**Hand-over after customer visit: folding camera quadcopter**

The customer sells leisure electronics and wants a folding camera quadcopter for walkers and travellers. They carry it in a bag, unfold it by hand and film themselves outdoors. They plan 100,000 a year.

What they asked for:

- Folded, with its propellers on, it fits a pouch of 190 x 130 x 120 mm.
- The rating plate reads 276 g flying mass, 7.4 V and 44 W in hover.
- It hovers for 28 minutes (0.47 h) on one charge.
- The camera looks anywhere from straight ahead to straight down. The picture stays level while the craft rolls 15 degrees either way or pitches 25 degrees nose down, and steady while its heading wanders 25 degrees either way.
- It sends live pictures to a phone and holds its place by satellite.
- It detects obstacles out to 20 m all round, and checks every bearing at least once in 5 s. The owner can take this equipment off without tools.
- One landing point takes a knock of 9 N upward. It also takes 2.5 N sideways without a propeller touching the body.
- The owner swaps the battery by hand, and changes a broken propeller with one small screwdriver.

It must accept:

- a microSD card, 15 x 11 x 1 mm, reachable without opening the craft;
- a USB-C cable for charging the battery outside the craft; the socket's mouth is 9 x 3.3 mm.

It is flown in dry weather only. Expect hard landings, and people who fold it in a hurry.

Processes and suppliers are open.

# The design

**What the pouch and the clock demand**

Two demands pull against each other. Long hover wants large, slow propellers and a big battery; the pouch and the 276 g want neither. Hovering for 0.47 h at 44 W takes 20.7 Wh.

The landing knock sizes the arms. The foot of a front leg is 104 mm out from its hinge, so 9 N upward puts 0.94 N m on that hinge. A sideways knock acts about 53 mm below the middle of the arm, so 2.5 N twists it with 130 N mm.

**Arms folded on two levels**

I choose 160 mm propellers. The closest pair of rotors is 201 mm apart, which leaves 41 mm between discs. The front arms are 100 mm from hinge to rotor and the rear ones 92.5 mm, so folded arms overlap along the hull.

If they lay side by side, a second 13 mm beam on each side would widen the folded craft from 113 to 139 mm, and the pouch allows 130. So they fold on two levels. The rear arms swing forward first, and their propeller hubs end at 46.0 mm height, under the front shoulders at 47.3. The front arms then fold back above them.

Fixed propellers also lose. Lying along the hull, a front one would reach 80 mm past its motor and make the craft 237 mm long. Each blade therefore folds on its own screw.

Only the front arms have legs. The tail rests on small feet under the rear motors, and the craft parks about 5.5 degrees nose up.

**Hinges that snap and don't rattle**

A plain latch needs clearance to engage. A clearance of 0.1 mm at 6 mm radius becomes 1.7 mm at the motor. Instead, a sprung acetal face cam sits on each hinge post. At both ends of the swing its lobes are still on a ramp, so they keep pressing the arm against its moulded stop.

The spring gives 21 N. With flanks of 25 degrees per millimetre of lift, that is 48 N mm before friction, against a motor reaction of 19 N mm. The same spring holds the eye down on its collar: 21 N at about 6 mm gives 126 N mm, and hover thrust on a front arm lifts with 0.79 N x 106 mm = 84 N mm. Full thrust, at 154 N mm, can lift the eye through its 0.2 mm of end play, or 1.8 mm at the motor. The spring must grow to at least 26 N, or the end play shrink.

The arms are channels, open below and closed by screwed covers. The rear ones are ABS. In ABS the front ones and their legs would yield at 8.3 N on a foot, so these and their covers are glass-filled nylon. The front legs can twist their arms, so those arms carry five frames down both walls. Ten forks on each cover grip the frames and close the channel to a box.

**Rotors**

Each 1504 outrunner drives its propeller directly. At 8,000 rpm it gives 1.45 N, so four give 5.8 N against a weight of about 3.15 N. The ideal power for 1.45 N through a 160 mm disc is 7.9 W. If the blades waste half, the shaft needs 16 W, or 0.019 N m, which is the motor's rated torque; its peak is 0.03. Two 2 x 5 mm ball bearings carry the shaft.

A blade weighs about 2 g with its centre 35 mm out, so it pulls 0.002 x 0.035 x 838² = 49 N. That calls for glass-filled nylon, and for a screw whose 1.98 mm shank stands 2 mm deep in the bell, so that the thread doesn't take the pull.

**A still picture under the nose**

Under the belly, the camera and its gimbal, 39 mm tall, would hang 26 mm below the feet of a 105 mm craft, and the pouch stops at 120. So they hang in a recess under the nose, on four hollow silicone dampers.

Three small direct-drive motors turn pan, roll and tilt, each rated at 1.4 N mm. The camera's middle lies 3.5 mm ahead of the tilt axis. Even if the whole 20 g moving assembly hung there, it would need 0.7 N mm. Roll carries the same mass close to its axis, and pan has no weight to lift when level. Travel is 32.5 degrees each way in pan, 20 each way in roll, and from 30 up to 97 down in tilt, with the stop at 100. A range that ended at 90 would fall 6 degrees short when the craft rolls and turns above a camera that looks straight down. At the stop the camera clears the roll bar by 1.4 mm. Its leads turn 255 degrees round the trunnion at about 4.8 mm radius when it is level, and 355 at the stop. There they tighten to 4.8 x 255 / 355 = 3.4 mm, and they would touch the trunnion at 2.7.

**Looking all round**

Eight fixed rangefinders of 4 g would weigh 32 g and still leave 45 degrees between beams. One 20 m time-of-flight rangefinder on a turning head covers every bearing, and the complete head weighs about 18 g. It looks out 97.5 mm up, above the propellers.

A geared stepper rated at 5 N mm turns about 8 g. At roughly 11 mm radius that is 1 x 10⁻⁶ kg m², so reversing it from 180 degrees/s in 0.1 s takes only 0.06 N mm. A slip ring would allow endless turning but adds contacts. I sweep 360 degrees and back at 180 degrees/s instead; the worst bearing waits just under 4 s.

**The battery**

Two 3,000 mAh cells in series hold 22.2 Wh, or 30 minutes at 44 W. With 2,500 mAh cells it would be 25, which is too short. Four motors at 25 W and 7 W of electronics draw 14.5 A, and the cells are rated for 15. Below 7.1 V they would draw more, so the flight software must then cap thrust. The protection, power switch and USB-C charger belong in the pack, so that it can charge outside the craft. The socket and the charger stand on the battery board behind the cells, and the socket's mouth lies in an opening on the case's seam.

**Hull and moulds**

At 100,000 a year the plastic pieces are injection moulded, mostly in ABS with walls of 1.0 to 1.2 mm and 0.6 to 1 degree of draft. Lamp lenses, the laser's window and the power button are PC. The hull splits into a lower shell, an upper shell and a nose. The battery's ports lie on the seam of its case, which saves slides.

The circuit boards are FR4. Motors, cameras, the rangefinder, and the Wi-Fi and GPS modules are bought.

**Leads through moving joints**

Three 1.2 mm leads run down each arm, round the hinge post, and out inboard with slack to a plug on the flight board. The gimbal's leads lie in open grooves and notches with plugs already on, and have a loop at each axis. The rangefinder's lead passes through the stepper's hollow shaft. The antennas stand in the hollow legs.

**Building and servicing**

Arms, gimbal, laser head and battery are built separately. The gimbal, belly cover, nose and video board go into the lower shell. The arms drop onto their posts, followed by the flight board, battery deck, cams and springs. The upper shell closes everything with six screws from below, four of them up through the hinge posts. Blades, laser head and battery come last, and are what the owner can remove.

**Check against the brief**

- **Volume:** met; injection moulding suits 100,000 a year.
- **Folded size:** met, at about 169 x 113 x 105 mm of 190 x 130 x 120, with the blades laid back.
- **Flying mass, 276 g:** missed. My sum of estimates is about 321 g with the laser head on, and some 303 g without it. The larger cells buy the flight time. Cells of 2,500 mAh would save only some 14 g, so I ask the customer: may the plate show the mass as weighed?
- **7.4 V:** met, by two 3.7 V cells in series.
- **44 W and 28 minutes:** to be tested. The calculated 30 minutes assumes that the cells are emptied; 28 take 93% of the charge. By the rotor estimate, hover needs 25 W at the shafts. At 16 / 25 = 64% efficiency, plus 7 W of electronics, that is about 46 W, so mass or losses must come down.
- **Camera angles:** met, also when they combine at the limit: looking straight down, with 15 degrees of roll and the heading 25 degrees off, can need 96 degrees of tilt, and it has 97. The drag of the leads at the ends of travel is to be tested.
- **Phone picture and satellite hold:** the modules are fitted; performance is to be tested.
- **Obstacles:** 20 m is the rangefinder's rating, to be tested outdoors; just under 4 s meets 5 s. It sees only one plane, which tilts with the craft; I ask the customer whether that is enough, or more beams are needed. As 4 s is long in fast flight, the flight software must hold speed to 4 m/s, where 16 m between looks leaves 4 m to brake, and to proportionally less if the range outdoors proves shorter than 20 m.
- **Taking the laser head off:** two hooks let go at an estimated 10 N; to be tested.
- **9 N upward:** to be tested. I estimate that in ABS, arms and legs would bear 5 to 8 N at 0.6 of yield, so the weakest direction would yield at 8.3 N. Glass-filled nylon is about twice as strong and adds 5 g, so the weakest direction bears 2 x 5 = 10 N at 0.6 of yield. The test must be done on the hull's hinges, which are ABS and take the same knock. It must include folding, as the glass in the arms' eyes may wear the posts and cams.
- **2.5 N sideways:** to be tested. The estimate is that even with ABS arms the rotor would lean about 7 degrees and its blade still clear; glass-filled nylon is stiffer.
- **Battery, card and propeller changes:** met. A finger latch frees the pack, the card's 12.3 x 1.6 mm slot opens in the hull's side, and one cross-recessed screw holds each blade.
- **USB-C:** the socket, 9 x 3.3 mm as asked, and the charger are fitted. At 5 V and 2 A the charger takes 10 W; if a tenth is lost, 1 W heats the pack beside the cells, which is to be tested.
- **Dry weather:** met; the vents and hinges are unsealed.

Three more weak spots remain. The parked belly clears flat ground by a little under 2 mm, so it will touch grass. Legs and rear feet must grow, for which the pouch leaves 15 mm of height. A folded front arm pressed hard against its stop would yield at an estimated 11 N in ABS, and does at about 22 N in glass-filled nylon. That is still less than a hand can push, so folding in a hurry is missed. A pad on the upper shell, near the folded motor, must take that push; its gap is to be worked out. The rear arms stop on ABS lugs with 2.15 x 2 mm faces, which at 45 MPa yield at about 11 N on the motor; these need larger faces.

**A folded arm without its pad**

The model that follows doesn't have this pad yet. It holds up the release, as do the other changes named above and the customer's answers.

design.py (build123d, millimetres) builds the pieces and their assembly, and ends with product, the parts list, where each made piece names the folder of its shop programs. Its other words: bodies: what moves as one, the first standing still; joins: how the copies of a body hold; joints: a tree, each at 0 in the pose drawn; stops: copies that meet at the end of a range; followers: pushed along until they touch; springs: their two ends; cables: drawn only; order: each copy with the way it comes from, and how far; show: about six seconds of the product at work; limbs: a latch, tab or flap that bends as part of its piece; yearly: how many are made in a year; spec: the ratings, loads, sizes and flows of such a product; drives: what moves each axis; tools: tool points with their payload; balances: it walks, flies, swims or balances. Part 1 of 3:

FILE: design.py
"""Folding camera quadcopter with a three-axis gimbal and a laser obstacle head. The nose points to -y; +x is the craft's left."""
import math
from functools import cache

from build123d import *


# ---- Mouldings and screws
WALL = 1.2                      # lower shell, nose and rear shoulders
THIN = 1.1                      # arms, gimbal, laser and battery
SKIN = 1.0                      # canopy and battery deck
DRAFT, SHUT_OFF = 1.0, 3.0      # of walls, and of edges along which the mould's halves shut on each other
CORNER_R, ROOT_R = 0.5, 0.3     # inside corners between walls, and at the roots of ribs and bosses
GATE_FLAT = 0.4                 # room for a gate's stub, where the next piece lies close
PILOT_D, CLEAR_D, HEAD_D = 1.3, 1.9, 3.5                    # the holes for 1.7 thread-forming screws
METRIC_D, METRIC_PITCH = 1.6, 0.35                          # screws into motors
BOSS_D, CUP_D, GRIP = 3.8, 5.4, 1.2                         # boss round a pilot hole, cup round a sunk head, plastic under a head

# ---- Hull
NOSE_Y, SEAM_Y, TAIL_Y = -89, -72.5, 66.5
SEAM_HALF, FLARE = 31.2, 0.148  # half width at the nose seam, and its growth toward the shoulders
# y, height of the spine, half width of the spine panel, height of its rails, fall to the shoulder, height where the side begins
CANOPY = [(-92, 56.3, 22, 0.05, 0.3, 50), (-72, 64.3, 20.5, 0.05, 0.4, 57.5), (-52, 69.7, 19.2, 0.1, 0.6, 62),
          (-32, 72.7, 17.6, 0.3, 1.6, 64.5), (-12, 73.8, 15.7, 0.45, 4.6, 63.5), (8, 74.2, 13.8, 0.6, 5, 63.5),
          (28, 74.2, 12.2, 0.7, 4, 63.5), (48, 73.7, 10.6, 0.8, 3, 63.5), (68, 72.8, 9, 0.9, 3, 63.5)]
WAIST = [(55, -100), (55, -48.5), (23.3, -13, 14), (20.6, 75)]      # plan of the side, where the chamfer begins
RIDGE = [(54, -100), (54, -45.5), (16.2, -11, 24), (4, 75)]         # plan of the chamfer, above the roof
CHAMFER_Z = (68.8, 76)
TAIL = [(TAIL_Y + 0.3, 25), (TAIL_Y - 0.2, 54.5), (62.8, 56), (61.6, 67.5), (56.5, 77), (-100, 77), (-100, 25)]
SCALLOP, SCALLOP_Z = [(30, 42), (30, 75), (18.8, 75), (19, 58, 3)], 55.5
WING = [(19, 29.7), (37.8, 44, 2), (37.8, 56, 2), (19, 61.8)]       # rear shoulder
WING_ROOM = [(21.2, 31.4), *WING[1:3], (20, 61.5)]
WING_Z = (22.6, 34, 24.4)       # its underside, its seam, the sill of its slot
SHOULDER_Z = (47.3, 51, 59)     # front shoulder: underside, top of its chamfer, seam
SKIRT_Z = 44                    # seam along the waist
PARTING = [(-110, 56), (SEAM_Y + 1, 56), (-54, SHOULDER_Z[2]), (-8.5, SHOULDER_Z[2]), (-5.5, SKIRT_Z), (23, SKIRT_Z), (31, WING_Z[1]), (110, WING_Z[1])]
KEEL = (-24, 12.6, 0.112)       # y and z of the keel's front edge, and its rise toward the tail
POD_X, POD_Y, POD_Z, POD_D = 25.4, -85.7, 55.2, 10
LENS_D, LENS_Y, LAMP_Y = 6, (-85.3, -83.5), -78.3
NOSE_SCREW, NOSE_PAD = (23.6, -75.3), 50.2
SHELL_SCREW = (26.5, -58, 57)   # x, y, and the height at which the shells' bosses meet
BAY, BAY_ROOF = [(15, -80.5, 2), (19.6, -76, 2), (19.6, -40.7, 3)], 57.2        # recess for the gimbal
VENTS, VENT_PITCH, VENT_TOP = 6, 4.2, 27
BELLY_DEPTH, BELLY_Y = 2.6, (-20.5, 30)
BELLY_SCREWS = [(14, -8.5), (14, 25.5)]
FLOW_Y, DOWNLIGHT_Y = 12, -14.5
KEEL_POCKET, KEEL_NOTCH_Y = (15.2, -22.1), -16.5        # at the keel's front corners, and in its edge
FINGER_W, FINGER_Y = 17, 59.8   # recess in the tail, where a finger gets under the battery
REST_Y = (-22.9, -8.7)          # the wall that a folded front arm lies against
ROOF_RIBS = [(12, 10), (13.6, 48)]          # they guide the battery
TONGUE_Y = (1, 18)              # where the lower shell locates the upper one's sides

# ---- Inside the hull
FLIGHT_W, FLIGHT_Y, FLIGHT_Z, FLIGHT_T = 36, (-18, 58), 26.6, 1.0
FLIGHT_SCREWS = [(15, -14.5), (15, 54.5)]
VIDEO_W, VIDEO_Y, VIDEO_Z, VIDEO_SCREWS = 37, (-4.5, 21.5), 20.4, [(14.3, -1.5), (-14.3, -1.5)]
CARD_Y, CARD_END = 11, -20.6    # a seated card stands just out of its dish
GPS_Y, GPS_Z, GPS_PITCH = 26, 66.3, 26
DECK_Y, DECK_TOP, DECK_GAP = -15, 35.5, (8, 31)      # the gap in its right side lies over the sockets for the roof's leads
SMALL_BOARD_T, BOARD_R = 0.8, 1.5
# where each lead meets the flight board
PORTS = {"battery": (0, -14.6), "front left": (12.2, -6), "front right": (-12.2, -6), "rear left": (12.2, 46), "rear right": (-12.2, 46),
         "gimbal": (15, 14), "video": (15, 25), "laser": (-15, 14), "gps": (-15, 25), "nose": (8.9, -15.2), "belly": (-8.9, -15.2)}
LEAD_X, PHASE_PITCH = 3, 1.5    # the battery's two leads, and the contacts of a motor's plug

# ---- Arms: u runs along the arm from its hinge, v across it. beam: underside, top at the root, top at the motor
FRONT = dict(hinge=(30.5, -32), angle=-45.4, fold=134, length=100, width=14, hub=8.4, eye=(49, 57), beam=(46.8, 58.6, 58.6), seat=(46, 54.2),
             ramp=(27, 14), heel=25, sag=(72, 86), bolts=-52.6, exit=170)
REAR = dict(hinge=(30, 52), angle=30.2, fold=-118, length=92.5, width=13, hub=7.6, eye=(26.6, 33.8), beam=(26.6, 37.4, 36.8), seat=(22.4, 30.7),
            ramp=(21, 11), heel=25, sag=(72.5, 76), bolts=0, exit=220)
SEAT_D, STEP_R = 21.2, (18, 20.5)       # motor seat, and the step down to it
CAP_D = SEAT_D - 2 * THIN - 0.15        # the disc that closes it below
ARM_EDGE = 0.7
FRONT_SILL = FRONT["eye"][0] - 0.25
STOP_U = 12                     # where an open front arm bears on its buttress
POST_D, EYE_BORE, END_PLAY = 5.4, 5.6, 0.2
COLLAR_R = (5.2, 6.8)           # the spring holds the eye's rim down on this ring
# Detent: a sprung face cam on each post. At either stop its two lobes are still on a ramp of the eye, and press the arm against the stop
CAM_D, CAM_T, CAM_HUB, CAM_SUNK = 9.6, 1, (7, 2.4), 0.7
LOBE_H, LOBE_IN, VALLEY = 0.9, 0.6, 1       # a lobe's height, how deep it lies at a stop, and the depth of the eye's valleys
LOBE_TIP, LOBE_FLANK = 18, 25               # degrees across its tip, and degrees of flank to a millimetre of height
KEY_D, KEY_WAY, KEY_H, SPIGOT_D, SPIGOT_H = 5.1, 44, 3.7, (3.8, 3.5), 0.7       # the post's top: two keyways for the cam, so many degrees wide, then a cone that centres the upper shell
SPRING_D, SPRING_WIRE, SPRING_COILS, SPRING_FITTED, SPRING_FREE = 9.2, 0.9, 2, 5.5, 9.2    # 21 N; with silicone grease on the cam, it takes about 100 N mm to fold an arm
LUG_WAY, LUG_SPAN, LUG_DROP, LUG_R = 335, 60, 2, (4.05, 6.2)    # stop lug under a rear eye
COVER_START, COVER_SCREWS, RIB_PITCH = 8.3, (32, -14.2), 12     # from the hinge, and back from the motor
ARM_RIBS, RIB_DEEP = 4, 4       # under the roof
# The leg twists a front arm, so its ribs run down both walls as frames, and forks on the cover grip them and close the channel to a box
FORK_L, FORK_T, FORK_H, FORK_PLAY, FORK_LEAD = 6.4, THIN, 2.6, 0.05, 0.3
FORK_V = FRONT["width"] / 2 - THIN - ROOT_R - FORK_T            # the inner face of forks and frames
MOTOR_LEAD, BATTERY_LEAD = 1.2, 1.8                             # 26 and 20 AWG
LEG_TOP = [(3.6, -4, 1.5), (11.6, -6.2, 1.5), (11.6, 6.2, 1.5), (3.6, 4, 1.5)]
LEG_TIP = [(4.8, -3, 1.3), (9.2, -3.7, 1.3), (9.2, 3.7, 1.3), (4.8, 3, 1.3)]
LEG_ROOM = [(3.6, -3.2, 1.5), (11.6, -5.4, 1.5), (11.6, 5.4, 1.5), (3.6, 3.2, 1.5)]      # its sides thicken toward the top
LEG_RIB = [(-5.6, 5.3), (9, 3.5), (9, 5.2), (-5.6, 7.2)]
LEDGE, LEDGE_H = [(5, -6.8), (12.2, -6.8, 2), (12.9, 0, 20), (12.2, 6.8, 2), (5, 6.8)], 4.2

# ---- Rotors, from the motor's mounting face
MOTOR_SUNK, MOTOR_BASE_D, BOLT_R = 2.2, 17.2, 6
STATOR_D, STATOR_Z, TEETH, MAGNETS = 15, (3.2, 7.2), 9, 12
BELL_D, BELL_Z, BELL_PAD, PAD_D = 20.6, (2.5, 10), 2.5, 6.2
PIVOT_R, HUB_D, HUB_H, HUB_SKIRT, ROOT_H, PIVOT_D = 5.8, 8.4, 5, 2.1, 3.5, 2.1      # the hub's skirt hangs round the pad that it turns on
PIVOT_HEAD, PIVOT_SHANK, PIVOT_PLAY = (6.4, 1.3), 1.98, 0.1
PIVOT_SUNK, PIVOT_THREAD, RUN_OUT = 2, 2.4, 0.4     # the shank stands in a reamed socket, which takes the blade's pull off the thread
# distance from the pivot, leading edge, trailing edge, blade angle, height of the chord line over the hub's underside, thickness
BLADE = [(2, 2.6, -2.6, 16, 2.2, 2.4), (7, 4.6, -4.3, 20, 2.5, 1.9), (14, 7.3, -7, 20, 2.7, 1.6), (23, 8.4, -9.6, 18.5, 2.8, 1.4),
         (34, 8.2, -11, 15.5, 2.9, 1.3), (46, 7.1, -10.6, 13, 3.2, 1.2), (57, 5.7, -8.8, 11.5, 3.6, 1.1), (66, 4.4, -6.5, 10, 4.1, 1.05),
         (74.2, 3.1, -3.2, 9, 4.5, 1)]
BLADE_EDGE, CAMBER = 0.8, 0.05      # the edges are as thin as the mould fills
BLADE_SWING = (127, 129)        # until its leading or its trailing edge meets the other blade's hub
# arm, side, angle of the propeller from +x, hand (A turns anticlockwise seen from above)
ROTORS = {"front left": (FRONT, 1, 52, "A"), "front right": (FRONT, -1, 129, "B"), "rear left": (REAR, 1, 131, "B"), "rear right": (REAR, -1, 47, "A")}

# ---- Gimbal
PAN_Y, TILT_Y, AXIS_Z = -63, -66.5, 23
CAMERA_W, CAMERA_H, FACE_Y, FACE_T, CAMERA_BACK = 23, 18, -82, 2.8, -58
HOOD_X, HOOD_W, HOOD_H, HOOD_STEPS, OPTIC_X = -2.6, 13.6, 13, 4, -1
TILT_D, TILT_X, TILT_CAP = 16.5, (12.3, 19), (6, 1.2)
GIMBAL_MOTOR_D, GIMBAL_MOTOR_H, GIMBAL_BOLT_R, DOWEL_D, GIMBAL_BORE = 13, 6, 4.6, 1.4, 2.6
BAR_Y, BAR_H, BAR_SCREW_X = (-53.4, -52), 12, 15.9
BARREL_D, BARREL_BACK, PAN_ARM_Z = 16, -39.5, (43, 45.4)
PLATE_Z = PAN_ARM_Z[1] + GIMBAL_MOTOR_H
SKIRT_D = (21.8, 24)            # round the pan motor
RANGES = {"pan": (-32.5, 32.5), "roll": (-20, 20), "tilt": (-97, 30)}      # straight down, in a roll and off its heading, takes 96 degrees of tilt
STOP_LUG, OVERRUN = 14, 3       # degrees across each axis' stop lug, and from the end of its range to the stop
GROOVE_Z, GROOVE_W = 2.75, 1.7  # the leads' way along a tilt arm and the roll bar
# Hollow bulbs of Shore A 30: the gimbal swings at about 40 Hz up and down and 20 Hz sideways, well under the rotors' 98 Hz
DAMPERS, DAMPER_BULB, DAMPER_WALL, DAMPER_LIP = [(15.3, -74.2), (15.3, -46)], 6.6, 0.5, 0.6
DAMPER_NECKS = (4.8, 3)         # in the plate, where the mould's core leaves, and in the bay's roof
DRIVER_W, DRIVER_Y, DRIVER_Z, DRIVER_SCREWS = 22, (-75, -44), 55.4, [(8.2, -72.1), (-8.2, -46.9)]
DRIVER_PORTS = {"flight": (6, -46.6), "pan": (-0.8, -72), "tilt": (8.2, -64), "roll": (-8.2, -64), "sensor": (0, -62.6)}

# ---- Laser head
LASER_Y, BASE_Y = -14, -15
BASE_W, BASE_L, BASE_Z = 25.4, 35.4, (71.4, 82, 83.6)
WELL_PLAY = 0.2                 # round the base, in the well on the craft's back
NECK_W, NECK_L, NECK_Z, FLUTE_PITCH = 17.6, 23.2, 87.9, 2.3
HEAD_W, HEAD_L, HEAD_Z, HEAD_R = 22.6, 23, (88.3, 91.9, 104.7), 3.6     # underside, seam, top
EAR_X, EAR_Z, EAR_MEET = 15.6, (89.6, 101.2), 96.6
EAR_SCREWS, HOOD_SEAM = [(12.8, LASER_Y + 2.2), (-12.8, LASER_Y - 1.5)], LASER_Y - 6
WINDOW_W, WINDOW_Z = 19.2, (89.9, 103.1)
LASER_BOARD, LASER_BOARD_Z, LASER_SCREWS = (21, 31), 74.2, [(7.4, -27.4), (-7.4, -2.6)]
LASER_PORTS = {"rangefinder": (0, -22.6), "stepper": (1.6, -4)}
STEPPER_D, STEPPER_H, SHAFT_D, SHAFT_FLAT = 10, 10, 3, 1.1
PLUG_SLOT = (5.4, 2)            # beside the shaft, for the plug of the rangefinder's lead
PLUG_AT, HOOK_X, HOOK_Y, HOOK_Z = (-2, -27.5), 8.2, -17, 62.4
BARB, BARB_RAMP = 0.6, 55       # its back slopes, so that a pull of about 10 N takes the head off

# ---- Battery
PACK_W, PACK_Y, PACK_Z = 34, (-12, 69), (35.6, 48.7, 61.2)      # underside, seam, top
PACK_NOSE = 1.5                 # the chamfers that lead it in
DIRECTOR, FLASH = (0.45, 0.35), (0.3, 0.58)         # width and height of the ridge that melts in the weld, and of the bead that it leaves
CELL, CELL_Y, CELL_BED = (31, 60, 11), -2.5, 0.6    # the main leads lie under the cells, between two ribs of this height
PACK_BOARD, PACK_BOARD_Y, PACK_FORKS = (31, 21), 60.5, (-11, 11)
BED_Z = PACK_Z[0] + THIN + CELL_BED
PACK_BOARD_Z = BED_Z + PACK_BOARD[1] / 2
PACK_UP = PACK_Z[1] - PACK_BOARD_Z      # the switch and the USB-C socket lie on the seam
# where each lead meets that board, seen from behind
PACK_PORTS = {"TAB+": (-13.2, 7.6), "CELL-": (-12.7, -1.6), "PACK+": (-3.9, 7.6), "GND": (-3.4, -6.2), "MID": (0.3, -7.2), "NTC": (-0.3, 8.4), "NTC-": (-0.3, 5.7)}
LATCH_W, LATCH_Y, LATCH_CATCH = 16, (49, 60.7, 64.6), 0.9       # root, catching face, tip
LATCH_TOP, LATCH_T, LATCH_DIP = PACK_Z[2] + 3, (1.4, 1.1), 6    # the leaf stands over the closed lid, and thins toward its tip; about 5 N frees it
BUTTON_W, BUTTON_H, BUTTON_Y = 11, 5, 65.9
BUTTON_GAP, SWITCH_TRAVEL = 0.3, 0.3        # the gap takes up the tolerances, so the switch is never held down
CONNECTOR_W, CONNECTOR_H, CONTACT_PITCH = 14, 6, 4
FLANGE = (16, 1.1)              # of plug and socket; each lies in a groove that holds it both ways
BULKHEAD = 1.4                  # the deck's wall that carries the plug
KEY_X, KEY = 12.6, (1.6, 7, 1.8)        # a rib on the deck stops an upside-down pack before the contacts meet


# ---- Shapes that many pieces share

ALONG_X = Plane.YZ                                                  # sketch in y and z, depth along x
ALONG_Y = Plane((0, 0, 0), x_dir=(-1, 0, 0), z_dir=(0, 1, 0))       # sketch in -x and z, depth along y
CUT = Mode.SUBTRACT


def lean(height, draft=DRAFT):
    """How far a drafted wall leans in over that height."""
    return abs(height) * math.tan(math.radians(draft))


def polar(r, angle, x=0, y=0):
    return x + r * math.cos(math.radians(angle)), y + r * math.sin(math.radians(angle))


def symmetric(half):
    """The whole outline from its +x half, listed from front to back."""
    return [*half, *((-c[0], *c[1:]) for c in reversed(half) if c[0])]


def oblong(w, l, r=0, x=0, y=0):
    return [(x + i * w / 2, y + j * l / 2, r) for i, j in ((1, -1), (1, 1), (-1, 1), (-1, -1))]


def sector(r0, r1, a0, a1, x=0, y=0):
    return [polar(r0, a0, x, y), polar(r1, a0, x, y), polar(r1, (a0 + a1) / 2, x, y), polar(r1, a1, x, y), polar(r0, a1, x, y)]


def outline(corners, z, inset=0, at=Plane.XY):
    """A closed wire through corners (x, y, radius), anticlockwise, moved in by inset. z is a height, or a function of x and y."""
    place = lambda p: at.from_local_coords((p.X, p.Y, z(p.X, p.Y) if callable(z) else z))
    points, runs = [Vector(c[0], c[1]) for c in corners], []
    for k, corner in enumerate(corners):
        a, b = (points[k] - points[k - 1]).normalized(), (points[(k + 1) % len(points)] - points[k]).normalized()
        turn = math.atan2(a.cross(b).Z, a.dot(b))
        inward = Vector(-a.Y - b.Y, a.X + b.X).normalized()
        p = points[k] + inward * (inset / math.cos(turn / 2))
        if len(corner) > 2 and corner[2]:
            r = max(corner[2] - math.copysign(1, turn) * inset, 0.2)
            t = r * math.tan(abs(turn) / 2)
            runs.append([p - a * t, p + inward * math.copysign(r / math.cos(turn / 2) - r, turn), p + b * t])
        else:
            runs.append([p])
    edges = []
    for run, after in zip(runs, runs[1:] + runs[:1]):
        if len(run) == 3:
            edges.append(Edge.make_three_point_arc(*map(place, run)))
        edges.append(Edge.make_line(place(run[-1]), place(after[0])))
    return Wire(edges)


def stack(*wires):
    return Solid.make_loft(list(wires), ruled=True)


def prism(corners, z0, z1, draft=DRAFT, inset=0, at=Plane.XY):
    """The outline at z0, narrowing toward z1 by the draft."""
    if not draft:
        return Solid.extrude(Face(outline(corners, z0, inset, at)), at.z_dir * (z1 - z0))
    return stack(outline(corners, z0, inset, at), outline(corners, z1, inset + lean(z1 - z0, draft), at))


def peg(d, x, y, z0, z1, draft=0.6, at=Plane.XY, to=None):
    """A boss or a core pin: d across at z0, narrowing toward z1 by the draft, or to that diameter."""
    base = Plane(at.from_local_coords((x, y, z0)), at.x_dir, at.z_dir * math.copysign(1, z1 - z0))
    end = d - 2 * lean(z1 - z0, draft) if to is None else to
    return Solid.make_cylinder(d / 2, abs(z1 - z0), base) if end == d else Solid.make_cone(d / 2, end / 2, abs(z1 - z0), base)


def boss(d, x, y, tip, root, at=Plane.XY):
    """A boss or a pocket that is d across at its tip and grows toward its root."""
    return peg(d, x, y, tip, root, -0.6, at)


def rod(d, x, y, z0, z1, at=Plane.XY):
    return peg(d, x, y, z0, z1, 0, at)


def block(x0, x1, y0, y1, z0, z1):
    return Solid.make_box(abs(x1 - x0), abs(y1 - y0), abs(z1 - z0), Plane((min(x0, x1), min(y0, y1), min(z0, z1))))


def across(profile, inset=0, x=(-90, 90)):
    """A side profile (y, z), drawn out along x."""
    return prism(profile, *x, 0, inset, ALONG_X)


def turned(profile, angle=360):
    """A profile (r, z) revolved about z."""
    return Solid.revolve(Face(outline(profile, 0, 0, Plane.XZ)), angle, Axis.Z)


def arc(r0, r1, a0, a1, z0, z1):
    """Part of a ring about z."""
    return turned([(r0, z0), (r1, z0), (r1, z1), (r0, z1)], a1 - a0).rotate(Axis.Z, a0)


def sunk_hole(x, y, seat, mouth, far, at=Plane.XY):
    """A pocket for a screw's head from its mouth to its seat, and the clearance hole on to far."""
    return [boss(HEAD_D, x, y, seat, mouth, at), rod(CLEAR_D, x, y, seat, far, at)]


def pilot(x, y, mouth, depth, at=Plane.XY):
    """A hole for a thread-forming screw, with a lead-in; the sign of depth gives its way."""
    way = math.copysign(1, depth)
    return [rod(PILOT_D, x, y, mouth, mouth + depth, at), peg(CLEAR_D, x, y, mouth, mouth + 0.3 * way, at=at, to=PILOT_D)]


def one(shape):
    """The solid that a boolean has left."""
    return max((s for part in (shape if isinstance(shape, list) else [shape]) for s in part.solids()), key=lambda s: s.volume)


def rounded(solid, r, pick):
    """With a radius on the edges that pick chooses."""
    return one(solid.fillet(r, [edge for edge in solid.edges() if pick(edge)]))


def level(z):
    """Picks the edges that lie at that height, or on that function of y."""
    return lambda edge: all(abs(p.Z - (z(p.Y) if callable(z) else z)) < 0.01 for p in (edge @ 0, edge @ 0.5, edge @ 1))


def upright(edge):
    return abs((edge % 0.5).Z) > 0.9


def edges_near(solid, *points):
    """The edge whose middle is nearest to each point, on both sides."""
    return list({min(solid.edges(), key=lambda edge: (edge @ 0.5 - Vector(p)).length) for p in sides(*points)})


def rooted(room, *parts, longer=0):
    """The room inside a moulding, less these ribs or bosses and the radius at their roots."""
    left = one(room.cut(*parts))
    return one(left.fillet(ROOT_R, [edge for edge in new_edges(room, *parts, combined=left) if edge.length > longer]))


def both(*shapes):
    return [*shapes, *(s.mirror(Plane.YZ) for s in shapes)]


def sides(*points):
    return [(s * p[0], *p[1:]) for p in points for s in (1, -1)]


def flat(groups):
    return [item for group in groups for item in group]


# ---- Skin of the hull; with an inset, the same functions give the room inside

def half_width(y):
    return SEAM_HALF + FLARE * (y - SEAM_Y)


def keel_z(y, rise=0):
    return KEEL[1] + KEEL[2] * (y - KEEL[0]) + rise


def under_keel(rise=0):
    return across([(-60, -10), (90, -10), (90, keel_z(90, rise)), (-60, keel_z(-60, rise))])


def below_parting():
    return across([(110, -20), *reversed(PARTING), (-110, -20)])


def before_seam(draft=0.6):
    """All that lies ahead of the shells; their ends lean back for draft."""
    return across([(-120, 0), (SEAM_Y + 0.05, 0), (SEAM_Y + 0.05, NOSE_PAD), (SEAM_Y + 0.05 + lean(50, draft), NOSE_PAD + 50), (-120, NOSE_PAD + 50)])


@cache
def canopy(inset=0):
    """The smooth back, from nose to tail, with the sunk spine panel between its two rails."""
    wires = []
    for y, top, panel, rail, fall, side in CANOPY:
        top, w, crown = top - inset * 1.05, half_width(y) - inset, 0.5 * (panel / 20) ** 2
        ridge, foot = top - crown + rail, w + lean(side - 28, 0.6)
        half = [[(panel, top - crown), (panel + 0.7, ridge)],
                [(panel + 0.7, ridge), (w - 4 + inset / 2, ridge - fall), (w - 0.1, side + 0.65 * (ridge - fall - side)), (w, side)],
                [(w, side), (foot, 28)]]
        runs = [[(-panel, top - crown), (0, top + crown), (panel, top - crown)], *half, [(foot, 28), (-foot, 28)],
                *([(-x, z) for x, z in reversed(run)] for run in reversed(half))]
        wires.append(Wire([(Edge.make_line if len(run) == 2 else Edge.make_bezier)(*((x, y, z) for x, z in run)) for run in runs]))
    return Solid.make_loft(wires)


def wing_top(x, y):
    return 44.7 - 0.29 * (x - 22) + 0.04 * (y - 46)


def wing_cap(inset=0, plan=WING):
    return stack(outline(plan, WING_Z[1] - 2, inset), outline(plan, lambda x, y: wing_top(x, y) - 1.5 - inset / 2, inset + 0.25),
                 outline(plan, lambda x, y: wing_top(x, y) - inset, inset / 2 + 1.4))


def laser_well(outset=0):
    well = prism(oblong(BASE_W, BASE_L, 2.6, 0, BASE_Y), BASE_Z[0] - outset, 80, -2, -WELL_PLAY - outset)
    return well if outset else rounded(well, WELL_PLAY, level(BASE_Z[0]))


@cache
def back(inset=0):
    """The upper body: the canopy, scooped to the waist and chamfered along it, with the well for the laser."""
    low, high = CHAMFER_Z
    waist = stack(outline(symmetric(WAIST), 26, inset - lean(low - 26, 0.6)), outline(symmetric(WAIST), low - inset / 2, inset),
                  outline(symmetric(RIDGE), high - inset / 2, inset))
    body = one(one(canopy(inset) & waist) & across(TAIL, inset))
    scallop = stack(outline(SCALLOP, SCALLOP_Z - inset, 1.4 - inset / 2), outline(SCALLOP, SCALLOP_Z + 1.6 - inset / 2, -inset), outline(SCALLOP, 80, -inset - 0.4))
    return one(body.cut(laser_well(inset), *both(scallop)))


def shoulder_plan(chamfer=0):
    return symmetric([(half_width(-80) + 0.05 - 2 * chamfer, -80), (half_width(-29) + 0.05 - chamfer, -29, 2),
                      (WAIST[2][0] + 0.1 - chamfer / 2, WAIST[2][1], WAIST[2][2]), (23.2 - chamfer / 2, -4)])


def shoulders(inset=0):
    """The shallow tray over the gimbal, which carries the front hinges."""
    low, mid, top = SHOULDER_Z
    return stack(outline(shoulder_plan(2.2), low + inset, inset / 2), outline(shoulder_plan(), mid + inset / 2, inset + lean(top - mid, 0.6)),
                 outline(shoulder_plan(), top + 4, inset - lean(4, 0.6)))


def tub(inset=0):
    """The deep lower body. Its front wall is hollowed round the gimbal, between two cheeks."""
    low = symmetric([(0, -20.9, 30), (15.2 - inset, -23.6), (19.6, -24.4, 1.6 + inset / 3), (20.3, 40), (19.6, TAIL_Y - 1, 3)])
    high = symmetric([(0, -23.5, 22), (18.6 - 1.6 * inset, -38.6 + 2 * inset), (22.9, -39.4 + 2 * inset, 1.6 + inset / 3), (23, 40), (22.4, TAIL_Y + 1.5, 3)])
    return stack(outline(low, lambda x, y: keel_z(y, inset), inset), outline(high, 52, inset))


def wing_floor(inset=0, plan=WING):
    low, seam, _ = WING_Z
    return stack(outline(plan, low + inset, 1.2 + inset / 2), outline(plan, low + 1.4 + inset / 2, inset + 0.2), outline(plan, seam + 3, inset - 0.05))


def bay(outset=0):
    """The recess for the gimbal, open below."""
    plan = symmetric(BAY)
    if not outset:
        return prism(plan, 40, BAY_ROOF, 0.6, -lean(NOSE_PAD - 40, 0.6))
    return stack(outline(plan, SHOULDER_Z[0], -outset), outline(plan, NOSE_PAD, -outset), outline(plan, BAY_ROOF + outset, 0.1 - outset))


def belly(inset=0, rise=0):
    plan = oblong(36.4, BELLY_Y[1] - BELLY_Y[0], 2.5, 0, sum(BELLY_Y) / 2)
    return stack(outline(plan, lambda x, y: keel_z(y, inset - BELLY_DEPTH), 1 + inset), outline(plan, lambda x, y: keel_z(y, -0.8), inset + 0.03),
                 outline(plan, lambda x, y: keel_z(y, rise), inset - rise / 20))


def pod(inset=0):
    """A lamp pod; it grows into the side of the nose."""
    ring = lambda d, y, z: Wire.make_circle(d / 2 - inset, Plane((POD_X, y, z), (-1, 0, 0), (0, 1, 0)))
    front = [] if inset else [ring(POD_D - 1.4, POD_Y, POD_Z)]
    return stack(*front, ring(POD_D, POD_Y + (3.2 * inset or 0.7), POD_Z), ring(POD_D + 0.9, SEAM_Y + 1, POD_Z + 0.25))


@cache
def snout(inset=0):
    """The nose without its pods, running on past the seam."""
    plan = symmetric([(0, NOSE_Y - 0.3, 70), (15, NOSE_Y + 1.7, 2), (42, NOSE_Y + 24), (42, -60)])
    under = stack(*(outline(symmetric([(w, z), (w + 9, z + 7.5), (w + 9, 80)]), y, inset, ALONG_Y)
                    for y, w, z in ((NOSE_Y - 2, 23, 51.4), (SEAM_Y + 2, 27.6, SHOULDER_Z[0] - 0.4))))
    return one(one(canopy(inset) & prism(plan, 40, 80, 0, inset)) & under)


# ---- Skin of the arms, blades, camera, laser and battery

def arm_place(arm, side):
    """From an arm's own coordinates to the craft's. Right arms are mirrored across v."""
    return Pos(side * arm["hinge"][0], arm["hinge"][1]) * Rot(0, 0, arm["angle"] if side > 0 else 180 - arm["angle"])


def seat_place(arm, side):
    """The motor's axis at the height of the floor; x points to the leg, and the motor's bolts lie on y."""
    return arm_place(arm, side) * Pos(arm["length"], 0, 0) * Rot(0, 0, side * arm["bolts"])


def motor_z(arm):
    return arm["seat"][1] - MOTOR_SUNK


def keel_line(arm):
    eye, beam, seat, heel = arm["eye"][0], arm["beam"][0], arm["seat"][0], arm["heel"]
    return [(-30, eye), *([(heel - 2, eye), (heel + 1, beam)] if eye != beam else []), (arm["sag"][0], beam), (arm["sag"][1], seat), (arm["length"] + 40, seat)]


def arm_keel(arm, rise=0):
    """All that lies under the arm's bottom line."""
    return prism([(-30, -10), (arm["length"] + 40, -10), *reversed(keel_line(arm))], -40, 40, 0, -rise, Plane.XZ)


def arm_beam(arm, inset=0):
    """From the eye to the motor's axis, reaching down past the bottom line."""
    end, low = arm["length"], arm["seat"][0] - 2
    r = arm["width"] / 2 + lean(arm["beam"][0] - low) - inset
    eye_top, top, seat_top = arm["eye"][1] - inset, arm["beam"][1] - inset, arm["seat"][1] - inset
    slot = lambda z, half: Wire([Edge.make_three_point_arc((0, half, z), (-half, 0, z), (0, -half, z)),
                                 *Wire.make_polygon([(0, -half, z), (end, -half, z), (end, half, z), (0, half, z)], close=False).edges()])
    (u0, u1), run = arm["ramp"], top - eye_top + 0.6
    skew = (u0 - u1) * 0.25
    ramp = lambda shift, z: outline([(-20, -10), (u0 + skew + shift, -10), (u1 - skew + shift / 3, 10), (-20, 10)], z, -inset * 0.7)
    slope = prism([(u0 + 8, top + 0.01), (end, arm["beam"][2] - inset - 0.1), (end + 1, top + 2), (u0 + 8, top + 2)], -9, 9, 0, 0, Plane.XZ)
    dip = peg(2 * STEP_R[0] + 2.2 * inset, end, 0, seat_top + 0.2, top + 0.5, to=2 * STEP_R[1] + 2.2 * inset)
    beam = stack(slot(low, r), slot(top, r - lean(top - low)))
    return one(beam.cut(stack(ramp(0, eye_top), ramp(run, top + 0.1)), slope, dip))


def motor_well(arm, outset=0):
    return boss(MOTOR_BASE_D + 0.3 + 2 * outset, arm["length"], 0, motor_z(arm) - outset, 70)


def arm_skin(arm, inset=0):
    """Eye, beam and motor seat."""
    end, seat_top, well = arm["length"], arm["seat"][1] - inset, motor_well(arm, inset)
    beam = one(arm_beam(arm, inset).cut(boss(SEAT_D + 0.2, end, 0, seat_top - 0.01, 70)))
    if not inset:
        beam = rounded(beam, ARM_EDGE, lambda edge: edge.length > 35 and edge.center().Z > arm["beam"][2] - 0.5)
        well = rounded(well, CORNER_R - 0.1, level(motor_z(arm)))       # it clears the chamfer of the motor's base
    seat = peg(SEAT_D + 0.2 - 2 * inset, end, 0, arm["seat"][0] - 2, seat_top, 0.6)
    return one(one(beam.fuse(seat)).cut(well))


def blade_line(row, s):
    """The point of the mean line at s: 0 is the trailing edge, 1 the leading edge."""
    r, lead, trail, angle, z, _ = row
    v = trail + s * (lead - trail)
    return Vector(r, v, z + v * math.tan(math.radians(angle)) + CAMBER * (lead - trail) * (4 * s * (1 - s) - 0.7))


def blade_skin():
    wires = []
    for row in BLADE:
        half = lambda s: Vector(0, 0, BLADE_EDGE / 2 + (row[5] - BLADE_EDGE) / 2 * math.sin(math.pi * s ** 1.4))
        upper, lower = ([blade_line(row, k / 6) + half(k / 6) * way for k in range(7)] for way in (1, -1))
        curve = lambda points: Edge.make_spline(points, parameters=list(range(7)))
        wires.append(Wire([curve(upper), Edge.make_line(upper[-1], lower[-1]), curve(lower[::-1]), Edge.make_line(lower[0], upper[0])]))
    return Solid.make_loft(wires)


def camera_plan():
    return oblong(CAMERA_W, CAMERA_H, 3.6, 0, AXIS_Z)


def camera_skin(inset=0):
    section = lambda y, less: outline(camera_plan(), y, inset + less, ALONG_Y)
    return stack(section(FACE_Y + FACE_T - inset, -0.12), section(CAMERA_BACK - 2.6 - inset / 2, 0.1), section(CAMERA_BACK - inset, 2 - inset / 2))


def laser_base_skin(inset=0):
    plan, (low, edge, top) = oblong(BASE_W, BASE_L, 2.6, 0, BASE_Y), BASE_Z
    body = stack(outline(plan, low - inset, inset - inset / 12), outline(plan, edge - inset / 2, inset + 0.9), outline(plan, top - inset, inset / 2 + 2.3))
    return one(body.fuse(prism(oblong(NECK_W, NECK_L, 2, 0, LASER_Y), edge - 2, NECK_Z - inset, DRAFT, inset - 0.1)))


def ear_plan():
    return [(8, LASER_Y - 9), (EAR_X, LASER_Y - 3.2, 1.5), (EAR_X, LASER_Y + 5.3, 1.2), (8, LASER_Y + 5.3)]


def head_skin(inset=0):
    """The laser head with its ears, widest at its seam."""
    (low, seam, top), w = HEAD_Z, HEAD_W / 2
    front = prism(symmetric([(w + 0.04, low, HEAD_R - 0.1), (w - 0.15, top, HEAD_R)]), -40, 10, 0, inset, ALONG_Y)
    y0, y1 = LASER_Y - HEAD_L / 2, LASER_Y + HEAD_L / 2
    side = across([(y0 + 0.06, low - 1), (y1 - 0.06, low - 1), (y1, seam), (y1 - 0.15, top + 0.2, 2.5), (y0 + 0.15, top + 0.2, 1.2), (y0, seam)], inset)
    ear = stack(outline(ear_plan(), EAR_Z[0] + inset, inset + 0.05), outline(ear_plan(), seam, inset), outline(ear_plan(), EAR_Z[1] - inset, inset + 0.12))
    return one(one(front & side).fuse(*both(ear)))


def pack_plan(short=0, rounder=0):
    w = PACK_W / 2
    return symmetric([(w, PACK_Y[0], 1.5 + rounder), (w, PACK_Y[1] - 2.7 - short, 1.6 + rounder), (0, PACK_Y[1] + 0.5 - short, 45)])


def pack_skin(inset=0):
    """The battery, widest at its seam; its nose is chamfered, and its end is bowed and leans in toward the top."""
    (low, seam, top), front = PACK_Z, PACK_Y[0]
    body = stack(outline(pack_plan(1.5, inset / 2), low + inset, inset + 0.15), outline(pack_plan(), seam, inset),
                 outline(pack_plan(0.9, inset / 2), top - 4 - inset / 2, inset + 0.1), outline(pack_plan(2.4, inset / 2), top - inset, inset + 0.15))
    if inset == THIN:
        body = rounded(body, CORNER_R, lambda edge: level(low + THIN)(edge) or level(top - THIN)(edge))
    return one(body & across([(front + PACK_NOSE + 2, low - 2), (90, low - 2), (90, top + 2), (front + PACK_NOSE + 2, top + 2), (front - 2, top - PACK_NOSE - 2), (front - 2, low + PACK_NOSE + 2)], inset))


# ---- Hull

def hinges():
    """Each hinge's x and y, and its arm."""
    return [(side * arm["hinge"][0], arm["hinge"][1], arm) for arm in (FRONT, REAR) for side in (1, -1)]


def track_z(arm):
    """The top of the eye's two crests, which the cam's lobes ride over."""
    return arm["eye"][1] - CAM_SUNK


def post_top(arm):
    return track_z(arm) + KEY_H + SPIGOT_H


def hinge_seat(arm):
    """Where the hinge's screw bears, inside the post."""
    return post_top(arm) - 6.3


def cam_place(arm, side):
    """The underside of the cam's disc; its lobes lie along x, midway through the arm's swing."""
    return arm_place(arm, side) * Rot(0, 0, side * arm["fold"] / 2) * Pos(0, 0, track_z(arm) + LOBE_H - LOBE_IN)


def splined(z0, z1, play=0, draft=0.6):
    """The post's top or, with play, the cam's hole. The keyways' flanks are radial, so the cam slides while it carries torque."""
    half = KEY_WAY / 2 - math.degrees(play / KEY_D)
    ways = [prism(sector(1, KEY_D, way - half, way + half), z0, z1, -draft) for way in (90, 270)]
    return one(peg(SPIGOT_D[0] + play, 0, 0, z1, z0, -draft).fuse(one(peg(KEY_D + play, 0, 0, z0, z1, draft).cut(*ways))).clean())


def hinge_post(arm, floor):
    """A left arm's post on its thrust collar."""
    track = track_z(arm)
    post = one(boss(arm["hub"], 0, 0, arm["eye"][0], floor).fuse(peg(POST_D, 0, 0, floor, track)))
    parts = [rounded(post, ROOT_R, lambda edge: level(arm["eye"][0])(edge) and edge.radius < POST_D / 2), splined(track, track + KEY_H),
             peg(SPIGOT_D[0], 0, 0, track + KEY_H, post_top(arm), to=SPIGOT_D[1])]
    return [part.moved(arm_place(arm, 1) * Rot(0, 0, arm["fold"] / 2)) for part in parts]


def hinge_cap(arm, top, past=0):
    """Over a left arm's post; its rim stops the eye from lifting."""
    return boss(2 * COLLAR_R[1], *arm["hinge"], arm["eye"][1] + END_PLAY - past, top)


def cap_room(arm, room, top):
    """The hollow of that cap, up to the roof of the room: round a boss for the screw, and between the webs that seat the spring."""
    (x, y), rim, seat = arm["hinge"], arm["eye"][1] + END_PLAY, track_z(arm) + LOBE_H - LOBE_IN + CAM_T + SPRING_FITTED
    cup = rounded(one(peg(CAM_D + 1.8, x, y, rim - 1, top) & room), CORNER_R, lambda edge: min((edge @ 0).Z, (edge @ 1).Z) > rim + 2)
    middle = boss(5.6, x, y, post_top(arm) - SPIGOT_H + 0.1, top)
    webs = [prism(oblong(*size, 0, x, y), seat, top, -0.6) for size in ((CAM_D + 2.4, SKIN), (SKIN, CAM_D + 2.4))]
    return rooted(cup, middle, *webs) if arm is FRONT else one(rooted(cup, middle).cut(*webs))


def behind_rest():
    """All that lies behind the walls for the folded front arms; their ends lean, for the mould"""
    end = lambda z: (REST_Y[1] + (z - SHOULDER_Z[2]) * lean(1, SHUT_OFF), z)
    return across([end(40), (20, 40), (20, 70), end(70)])


def swing_slot(arm, sill, reach, draft):
    """The room that a left arm's root sweeps."""
    (x, y), half = arm["hinge"], arm["width"] / 2 + (0.25 if arm is REAR else 0)
    first, last = sorted((arm["angle"], arm["angle"] + arm["fold"]))
    fan = [polar(half, first - 90, x, y), polar(reach, first, *polar(half, first - 90, x, y)), polar(2 * reach, (first + last) / 2, x, y),
           polar(reach, last, *polar(half, last + 90, x, y)), polar(half, last + 90, x, y)]
    return prism(fan, sill, 64, -draft), boss(arm["width"] + 0.7, x, y, sill, 64)


def lower_notches():
    """What is cut from above: the arms' slots, and the rear leads' way through the wall."""
    leads = prism(oblong(5, 11.5, 0, 20.5, REAR["hinge"][1] - 2.75), REAR["eye"][0] + 0.4, 40, -2)
    fan, eye = swing_slot(FRONT, FRONT_SILL, 30, 0.6)       # its ends are the arm's stops
    # the rear slot's ends and a bevel on the front stop's outer edge lean, for the mould
    x, y, _ = (arm_place(FRONT, 1) * Pos(STOP_U + 1.6, -FRONT["width"] / 2)).position
    bevel = prism([polar(2, 108, x, y), polar(30, -72, x, y), (70, y - 30), (70, y + 6)], FRONT_SILL, 64, -SHUT_OFF)
    return both(one(fan.cut(behind_rest())), eye, bevel, *swing_slot(REAR, WING_Z[2], 20, SHUT_OFF), leads)


def finger_recess(outset=0):
    return prism(oblong(FINGER_W, 20, 4, 0, FINGER_Y + 10), WING_Z[1], 15, -DRAFT, -outset)


def keel_marks():
    """A pocket and a notch on each side of the keel's front."""
    x, y = KEEL_POCKET
    return both(prism(oblong(4, 1.4, 0, x, y), 10, keel_z(y, 0.5), 0), prism(oblong(2, 5, 0, 20.2, KEEL_NOTCH_Y), 10, keel_z(KEEL_NOTCH_Y, 1.6), 0))


def vents():
    """Behind the gimbal."""
    return [prism(symmetric([(1.1, 8), (0.5, VENT_TOP)]), -34, -19, 0, 0, ALONG_Y).moved(Pos((k - (VENTS - 1) / 2) * VENT_PITCH, 0, 0)) for k in range(VENTS)]


def lower_openings():
    """What is cut from below: the bay, the tail's recess, and the pockets for the screws' heads."""
    x, y, top = SHELL_SCREW
    return [rounded(bay(), CORNER_R, level(BAY_ROOF)), finger_recess(),
            *flat((boss(HEAD_D, x, y, hinge_seat(arm), arm["eye"][0] - 6), boss(CLEAR_D, x, y, post_top(arm), hinge_seat(arm))) for x, y, arm in hinges()),
            *both(*sunk_hole(x, y, top - GRIP, 45, top + 1), *pilot(*NOSE_SCREW, NOSE_PAD, 4.4)),
            *flat(pilot(x, y, keel_z(y, -0.2), 5) for x, y in sides(*BELLY_SCREWS))]


def card_slot():
    """For a microSD card, 11 x 1, with a dish that lets a fingertip push the card in."""
    section = lambda w, h, r, x: outline(oblong(w, h, r, CARD_Y, VIDEO_Z + 1.8), x, 0, ALONG_X)
    return stack(section(12.3, 1.6, 0.5, -17.5), section(12.4, 1.7, 0.5, -19.8), section(17, 7, 2.5, -20.9), section(18.4, 8.4, 2.5, -60))


def waist_x(y):
    """The inside of the upper shell at its seam along the waist."""
    (x0, y0, _), (x1, y1) = WAIST[2:]
    return x0 + (x1 - x0) * (y - y0) / (y1 - y0) + lean(CHAMFER_Z[0] - SKIRT_Z, 0.6) - SKIN


def board_posts():
    return [(x, y, FLIGHT_Z) for x, y in sides(*FLIGHT_SCREWS)] + [(x, y, VIDEO_Z) for x, y in VIDEO_SCREWS]


def lower_rooms():
    """The inside of the tub, of the front shoulders and of the rear ones, with the bosses for the boards, the belly cover and the upper shell."""
    on_floor = level(lambda y: keel_z(y, WALL))
    beside_recess = lambda edge: upright(edge) and edge.center().Y > TAIL_Y - 3 and abs(edge.center().X) < FINGER_W / 2 + 2
    deep = rounded(one(tub(WALL).cut(finger_recess(WALL))), CORNER_R, lambda edge: beside_recess(edge) or on_floor(edge) and edge.center().Y > 0)
    deep = rooted(deep, *(boss(BOSS_D, x, y, z, keel_z(y, 0.7)) for x, y, z in board_posts() + [(x, y, keel_z(y, 5.8)) for x, y in sides(*BELLY_SCREWS)]))
    at_bay = lambda p: SEAM_Y + 1 < p.Y < BAY[2][1] + 2 * WALL and abs(p.X) < BAY[2][0] + 2 * WALL
    front = rounded(one(shoulders(WALL).cut(before_seam(), bay(WALL))), CORNER_R, lambda edge: level(SHOULDER_Z[0] + WALL)(edge) and at_bay(edge.center()))
    front = rooted(front, *both(boss(CUP_D + 0.2, *SHELL_SCREW, SHOULDER_Z[0] + 1)))
    rear = rounded(wing_floor(WALL, WING_ROOM), CORNER_R, lambda edge: edge.center().X < WING_ROOM[0][0] + 2 and edge.center().Z < WING_Z[1])
    return [deep, front, *both(rear)]

@cache
def make_lower_shell():
    with BuildPart() as shell:
        add([tub(), shoulders(), *both(wing_floor())])
        # the shoulders' roots are rounded, and the front end leans for the mould
        junctions = shell.edges(Select.NEW)
        fillet([edge for edge in junctions if level(SHOULDER_Z[0])(edge) or upright(edge) and edge.center().Y > 0], CORNER_R)
        add(below_parting(), mode=Mode.INTERSECT)
        add(before_seam(SHUT_OFF), mode=CUT)
        # gimbal bay, with the lip under the nose and the lugs for the nose's screws
        add(bay(WALL))
        add(lower_rooms(), mode=CUT)
        lip = lambda w, z: prism(oblong(w, WALL, 0, 0, BAY[0][1] - WALL / 2), SHOULDER_Z[0], z, DRAFT)
        lug = [(20.2, NOSE_SCREW[1] - 2), (NOSE_SCREW[0] + 2, NOSE_SCREW[1] - 2, 1.9), (NOSE_SCREW[0] + 2, NOSE_SCREW[1] + 2, 1.9), (20.2, NOSE_SCREW[1] + 2)]
        add([lip(28, 45.8), lip(11, 44.6), *both(prism(lug, NOSE_PAD, NOSE_PAD + 3.8))])
        # walls that the folded front arms lie against
        add(both(one(prism(oblong(2.2, REST_Y[1] - REST_Y[0] + 1, 0, 23.15, (sum(REST_Y) + 1) / 2), SHOULDER_Z[0] + 1.1, SHOULDER_Z[2], 0.6).cut(behind_rest()))))
        # buttresses that the open front arms stop against, clear of the leads' swing round the eye
        plan = [(STOP_U + u, v - FRONT["width"] / 2) for u, v in ((-5, -3), (5, -3), (5, 0.3), (0, 0.3), (-5, -0.9))]
        buttress = prism(plan, SHOULDER_Z[0] + 0.6, SHOULDER_Z[2] - 0.1, 0.6).moved(arm_place(FRONT, 1))
        pad = block(21.6, 40, -46, -22, SHOULDER_Z[0] + 0.6, FRONT_SILL)        # the floor is thicker round the post
        add(both(*(one(part & shoulders(WALL / 2)) for part in (buttress, pad))))
        add(lower_notches(), mode=CUT)
        # hinge posts; a wide collar under each front eye, and under each rear one a shelf that ends in the two stops
        front_floor, rear_floor = SHOULDER_Z[0] + WALL - 0.1, WING_Z[0] + WALL - 0.1
        add(both(*hinge_post(FRONT, front_floor), *hinge_post(REAR, rear_floor)))
        fillet([edge for edge in shell.edges(Select.NEW) if level(WING_Z[0] + WALL)(edge)], ROOT_R)
        add(both(one(rod(2 * COLLAR_R[1], *FRONT["hinge"], front_floor, FRONT["eye"][0]) & prism(shoulder_plan(1.5), front_floor, SHOULDER_Z[1], 0))))
        first, last = REAR["angle"] + REAR["fold"] + LUG_WAY - LUG_SPAN / 2 - 0.4, REAR["angle"] + LUG_WAY + LUG_SPAN / 2 + 0.4 - 360
        spans = ((3.2, first - 25, first), (COLLAR_R[0], last, first), (3.2, last, last + 25))
        add(both(*(arc(r, LUG_R[1] + 0.2, a0, a1, rear_floor, REAR["eye"][0]).moved(Pos(*REAR["hinge"])) for r, a0, a1 in spans)))
        # tongues that stand inside the upper shell's sides, and their ribs
        tongue = lambda y: prism([(-waist_x(y) + 0.1, SKIRT_Z - 1), (-waist_x(y) + 0.1, SKIRT_Z + 1.8), (-waist_x(y) + 0.5, SKIRT_Z + 2.5), (-waist_x(y) + 1.1, SKIRT_Z + 2.5),
                                  (-waist_x(y) + 1.25, SKIRT_Z - 10), (-20.9, SKIRT_Z - 10)], y - 2.5, y + 2.5, 0, 0, ALONG_Y)
        add(both(*(one(tongue(y) & prism(oblong(60, 5, 0, 0, y), SKIRT_Z - 11, SKIRT_Z + 3, 0.6)) for y in TONGUE_Y)))
        # rests for the video board, and the boards' pilot holes
        add(both(boss(2.4, VIDEO_SCREWS[0][0], VIDEO_Y[1] - 2, VIDEO_Z, keel_z(VIDEO_Y[1], 0.5))))
        add(flat(pilot(x, y, z, -min(4.6, z - keel_z(y, 0.9))) for x, y, z in board_posts()), mode=CUT)
        add([*lower_openings(), *vents(), *keel_marks(), card_slot()], mode=CUT)
        # hatch in the keel, window in the bay's roof, and the dampers' holes
        add(prism(oblong(22, 42, 2, 0, 2), 8, 22, 0), mode=CUT)
        half, (y0, y1) = DRIVER_W / 2 + 1.2, DRIVER_Y      # the gimbal has room to sway, and its leads come up beside the board
        window = [(half, y0 - 1.2, 1.5), (half, PAN_Y - 7.5, 1), (15, PAN_Y - 6, 1), (15, PAN_Y + 11.5, 1), (half, PAN_Y + 13, 1), (half, y1 + 1.2, 1.5)]
        add(prism(symmetric(window), BAY_ROOF - 1, BAY_ROOF + 2, 0), mode=CUT)
        add([rod(DAMPER_NECKS[1], x, y, BAY_ROOF - 1, BAY_ROOF + 2) for x, y in sides(*DAMPERS)], mode=CUT)
    return shell.part


def pack_door():
    """The tail's opening for the battery and its latch."""
    w, top = PACK_W / 2, PACK_Z[2] + 0.3
    return prism(symmetric([(w + 0.45, 30), (w + 0.15, top, 0.3), (LATCH_W / 2 + 0.6, top), (LATCH_W / 2 + 0.5, LATCH_TOP + 0.3, 0.3)]), 57, 75, 0, 0, ALONG_Y)


def door_lead_in():
    """A chamfer on that opening's sides, which widens downward for the mould."""
    def section(z):
        (y0, z0), (y1, z1) = TAIL[:2]
        x, y, flare = PACK_W / 2, y0 + (y1 - y0) * (z - z0) / (z1 - z0) - 0.05, 0.4 + lean(z1 + 0.5 - z, SHUT_OFF)
        return outline(symmetric([(x, y - 0.6 * flare), (x + flare, y), (x + flare, y + flare)]), z)
    return stack(section(WING_Z[1] - 1), section(TAIL[1][1] + 0.5))


def gate_pocket(outset=0):
    """In the rear wall of the laser's well, round the gate on the laser's base"""
    return prism(oblong(4, 2 * (WELL_PLAY + GATE_FLAT), 0, 0, BASE_Y + BASE_L / 2), BASE_Z[0] - 0.5 - outset, 76, -DRAFT, -outset)


def nose_tab():
    """It reaches from the nose in under the canopy."""
    return across([(SEAM_Y - 4, 61.85), (SEAM_Y + 2.5, 61.95), (SEAM_Y + 2.5, 62.9), (SEAM_Y, 62.95), (SEAM_Y, 63.4), (SEAM_Y - 4, 62.1)], x=(-7, 7))


def well_holes():
    """For the laser's plug and hooks."""
    return [prism(oblong(8.5, 2.5, 0, *PLUG_AT), BASE_Z[0] - 2, BASE_Z[0] + 1, 0), *both(prism(oblong(2.4, 5.6, 0, HOOK_X - 1.05, HOOK_Y), BASE_Z[0] - 1.4, BASE_Z[0] + 1, 0))]


def roof_screws():
    return sides(SHELL_SCREW) + [(0, GPS_Y + k * GPS_PITCH / 2, GPS_Z + 1) for k in (1, -1)]


def upper_rooms():
    """The inside of the back and of the rear shoulders, with the bosses, the hinges' caps, the battery's guides, the collar for the laser's socket and the ledges for its hooks."""
    room, wing, floor = back(SKIN), wing_cap(WALL, WING_ROOM), BASE_Z[0] - SKIN
    caps = [cap_room(FRONT, room, 76), cap_room(REAR, wing, 46)]
    # its corners at the tail, along the waist, and round the laser's well
    room = room.fillet(CORNER_R, edges_near(room, (20, 65, 41), (18, 61, 62), (0, 58, 72), (14, 58, 71), (21, 23, 68), (14, BASE_Y, 72)))
    room = rooted(room, *(boss(BOSS_D, x, y, z, 76) for x, y, z in roof_screws()), *(prism(oblong(SKIN, 6, 0, x, y), PACK_Z[2] + 0.2, 76, -0.6) for x, y in sides(*ROOF_RIBS)),
                  prism(oblong(11, 5, 0.8, *PLUG_AT), floor + 0.1, floor - 2.9, 0), *both(prism(oblong(1.4, 6, 0, HOOK_X + 0.85, HOOK_Y), floor + 0.1, HOOK_Z, 0.6)))
    room = one(rooted(room, *both(hinge_cap(FRONT, 76)), longer=20).cut(gate_pocket(SKIN)))
    wing = rounded(wing, CORNER_R, lambda edge: upright(edge) and edge.length > 5 and edge.center().X < WING_ROOM[0][0] + 2)
    return [room, both(*caps), both(rooted(wing, hinge_cap(REAR, 46, 3)))]


@cache
def make_upper_shell():
    with BuildPart() as shell:
        add([back(), *both(wing_cap())])
        fillet([edge for edge in shell.edges(Select.NEW) if edge.center().Z > WING_Z[1]], CORNER_R)     # the shoulders' roots
        add([below_parting(), before_seam(), pack_door(), door_lead_in()], mode=CUT)
        # the front hinges' caps and the front screws' bosses reach down past the seam
        add(both(*(one(part & back(SKIN / 2)) for part in (hinge_cap(FRONT, 76), boss(BOSS_D, *SHELL_SCREW, 76)))))
        for room in upper_rooms():
            add(room, mode=CUT)
        add([*flat(pilot(x, y, z, 4.8) for x, y, z in roof_screws()), *both(rod(CAM_D + 0.5, *REAR["hinge"], WING_Z[1], WING_Z[1] + 1.6))], mode=CUT)
        add(flat([peg(SPIGOT_D[0] + 0.15, x, y, post_top(arm) - SPIGOT_H, post_top(arm), to=SPIGOT_D[1] + 0.1), *pilot(x, y, post_top(arm), 6 if arm is FRONT else 4.2)]
                 for x, y, arm in hinges()), mode=CUT)
        # the floor of the laser's well, with the seat for its socket
        floor = BASE_Z[0] - SKIN
        add([prism(oblong(9.06, 3.06, 0, *PLUG_AT), floor, floor - 3, 0), *well_holes(), gate_pocket()], mode=CUT)
    return shell.part


def nose_notch():
    """The nose's floor is cut away round the gimbal bay."""
    return prism(symmetric([BAY[0], BAY[1], (BAY[2][0] + 0.15, -66)]), 44, 51.2, 0, -WALL - 0.15)


def lens_seats():
    """Each with the cone of its bezel."""
    return both(boss(LENS_D + 0.06, -POD_X, POD_Z, LENS_Y[1], POD_Y - 1, ALONG_Y), peg(LENS_D, -POD_X, POD_Z, POD_Y + 0.7, POD_Y - 0.1, at=ALONG_Y, to=LENS_D + 1.4))


def nose_screw_holes():
    return both(*sunk_hole(*NOSE_SCREW, NOSE_PAD - 1, 30, NOSE_PAD + 0.1))


@cache
def make_nose():
    with BuildPart() as nose:
        add([snout(), *both(pod())])
        along_chin = lambda edge: edge.center().Y < NOSE_Y + 5 and edge.center().Z < POD_Z - 2
        add([rounded(snout(WALL), CORNER_R, along_chin), *both(pod(WALL))], mode=CUT)
        pad = prism(oblong(5.8, 5, 0, -NOSE_SCREW[0] + 0.2, NOSE_PAD - 2.54), SEAM_Y, SEAM_Y - 12, -0.6, 0, ALONG_Y)
        add(both(one(pad & snout(WALL / 2)), peg(5.4, -POD_X, POD_Z, LENS_Y[1] + 1, LAMP_Y - 1, at=ALONG_Y)))
        add([block(-50, 50, SEAM_Y, -50, 30, 90), nose_notch(), *lens_seats(), *nose_screw_holes()], mode=CUT)
        add(both(rod(3.06, -POD_X, POD_Z, LENS_Y[1] - 1, LAMP_Y, ALONG_Y)), mode=CUT)
        add(nose_tab())
    return nose.part


def make_lamp_lens():
    with BuildPart() as lens:
        with BuildSketch(Plane.XZ):
            Rectangle(LENS_D / 2, LENS_Y[1] - LENS_Y[0], align=Align.MIN)
        revolve(axis=Axis.Z)
        fillet(lens.edges().sort_by(Axis.Z)[-1], 0.7)
        split(bisect_by=Plane.XZ.offset(LENS_D / 2 - GATE_FLAT - 0.1), keep=Keep.BOTTOM)        # the gate's flat, at the bottom
    return lens.part


def belly_openings():
    """The downward lamp's and camera's windows, the vents, and the pockets for the screws."""
    louvres = [prism(oblong(1.2, 8, 0.5, (k - 3) * 2.8, -3), 5, 16, 0) for k in range(7)]
    return [prism(oblong(9, 4.5, 1, 0, DOWNLIGHT_Y), 5, 14, 0), rod(4.2, 0, FLOW_Y, 5, 17), *louvres,
            *flat(sunk_hole(x, y, keel_z(y, -1.1), 5, 25) for x, y in sides(*BELLY_SCREWS))]


def belly_pockets():
    """y and floor of the pockets for the downward lamp and camera, with their widths and lengths."""
    return [(DOWNLIGHT_Y, keel_z(DOWNLIGHT_Y, -1.1), 11, 6.5), (FLOW_Y, keel_z(FLOW_Y, -1), 8, 8)]


@cache
def make_belly_cover():
    with BuildPart() as cover:
        add(belly())
        add(belly(THIN, 1), mode=CUT)
        add([one(boss(CUP_D, x, y, keel_z(y, 1), 8) & belly(THIN / 2, 0)) for x, y in sides(*BELLY_SCREWS)])
        for y, floor, w, l in belly_pockets():
            add(one(prism(oblong(w + 2, l + 2, 0.8, 0, y), floor + 1.1, 8, 0) & belly(THIN / 2, 2)))
            add(prism(oblong(w + 0.08, l + 0.08, 0, 0, y), floor, floor + 3, 0), mode=CUT)
        add(belly_openings(), mode=CUT)
    return cover.part


def deck_holes():
    return flat(sunk_hole(x, y, FLIGHT_Z + FLIGHT_T + GRIP, DECK_TOP + 8, FLIGHT_Z) for x, y in sides(*FLIGHT_SCREWS))
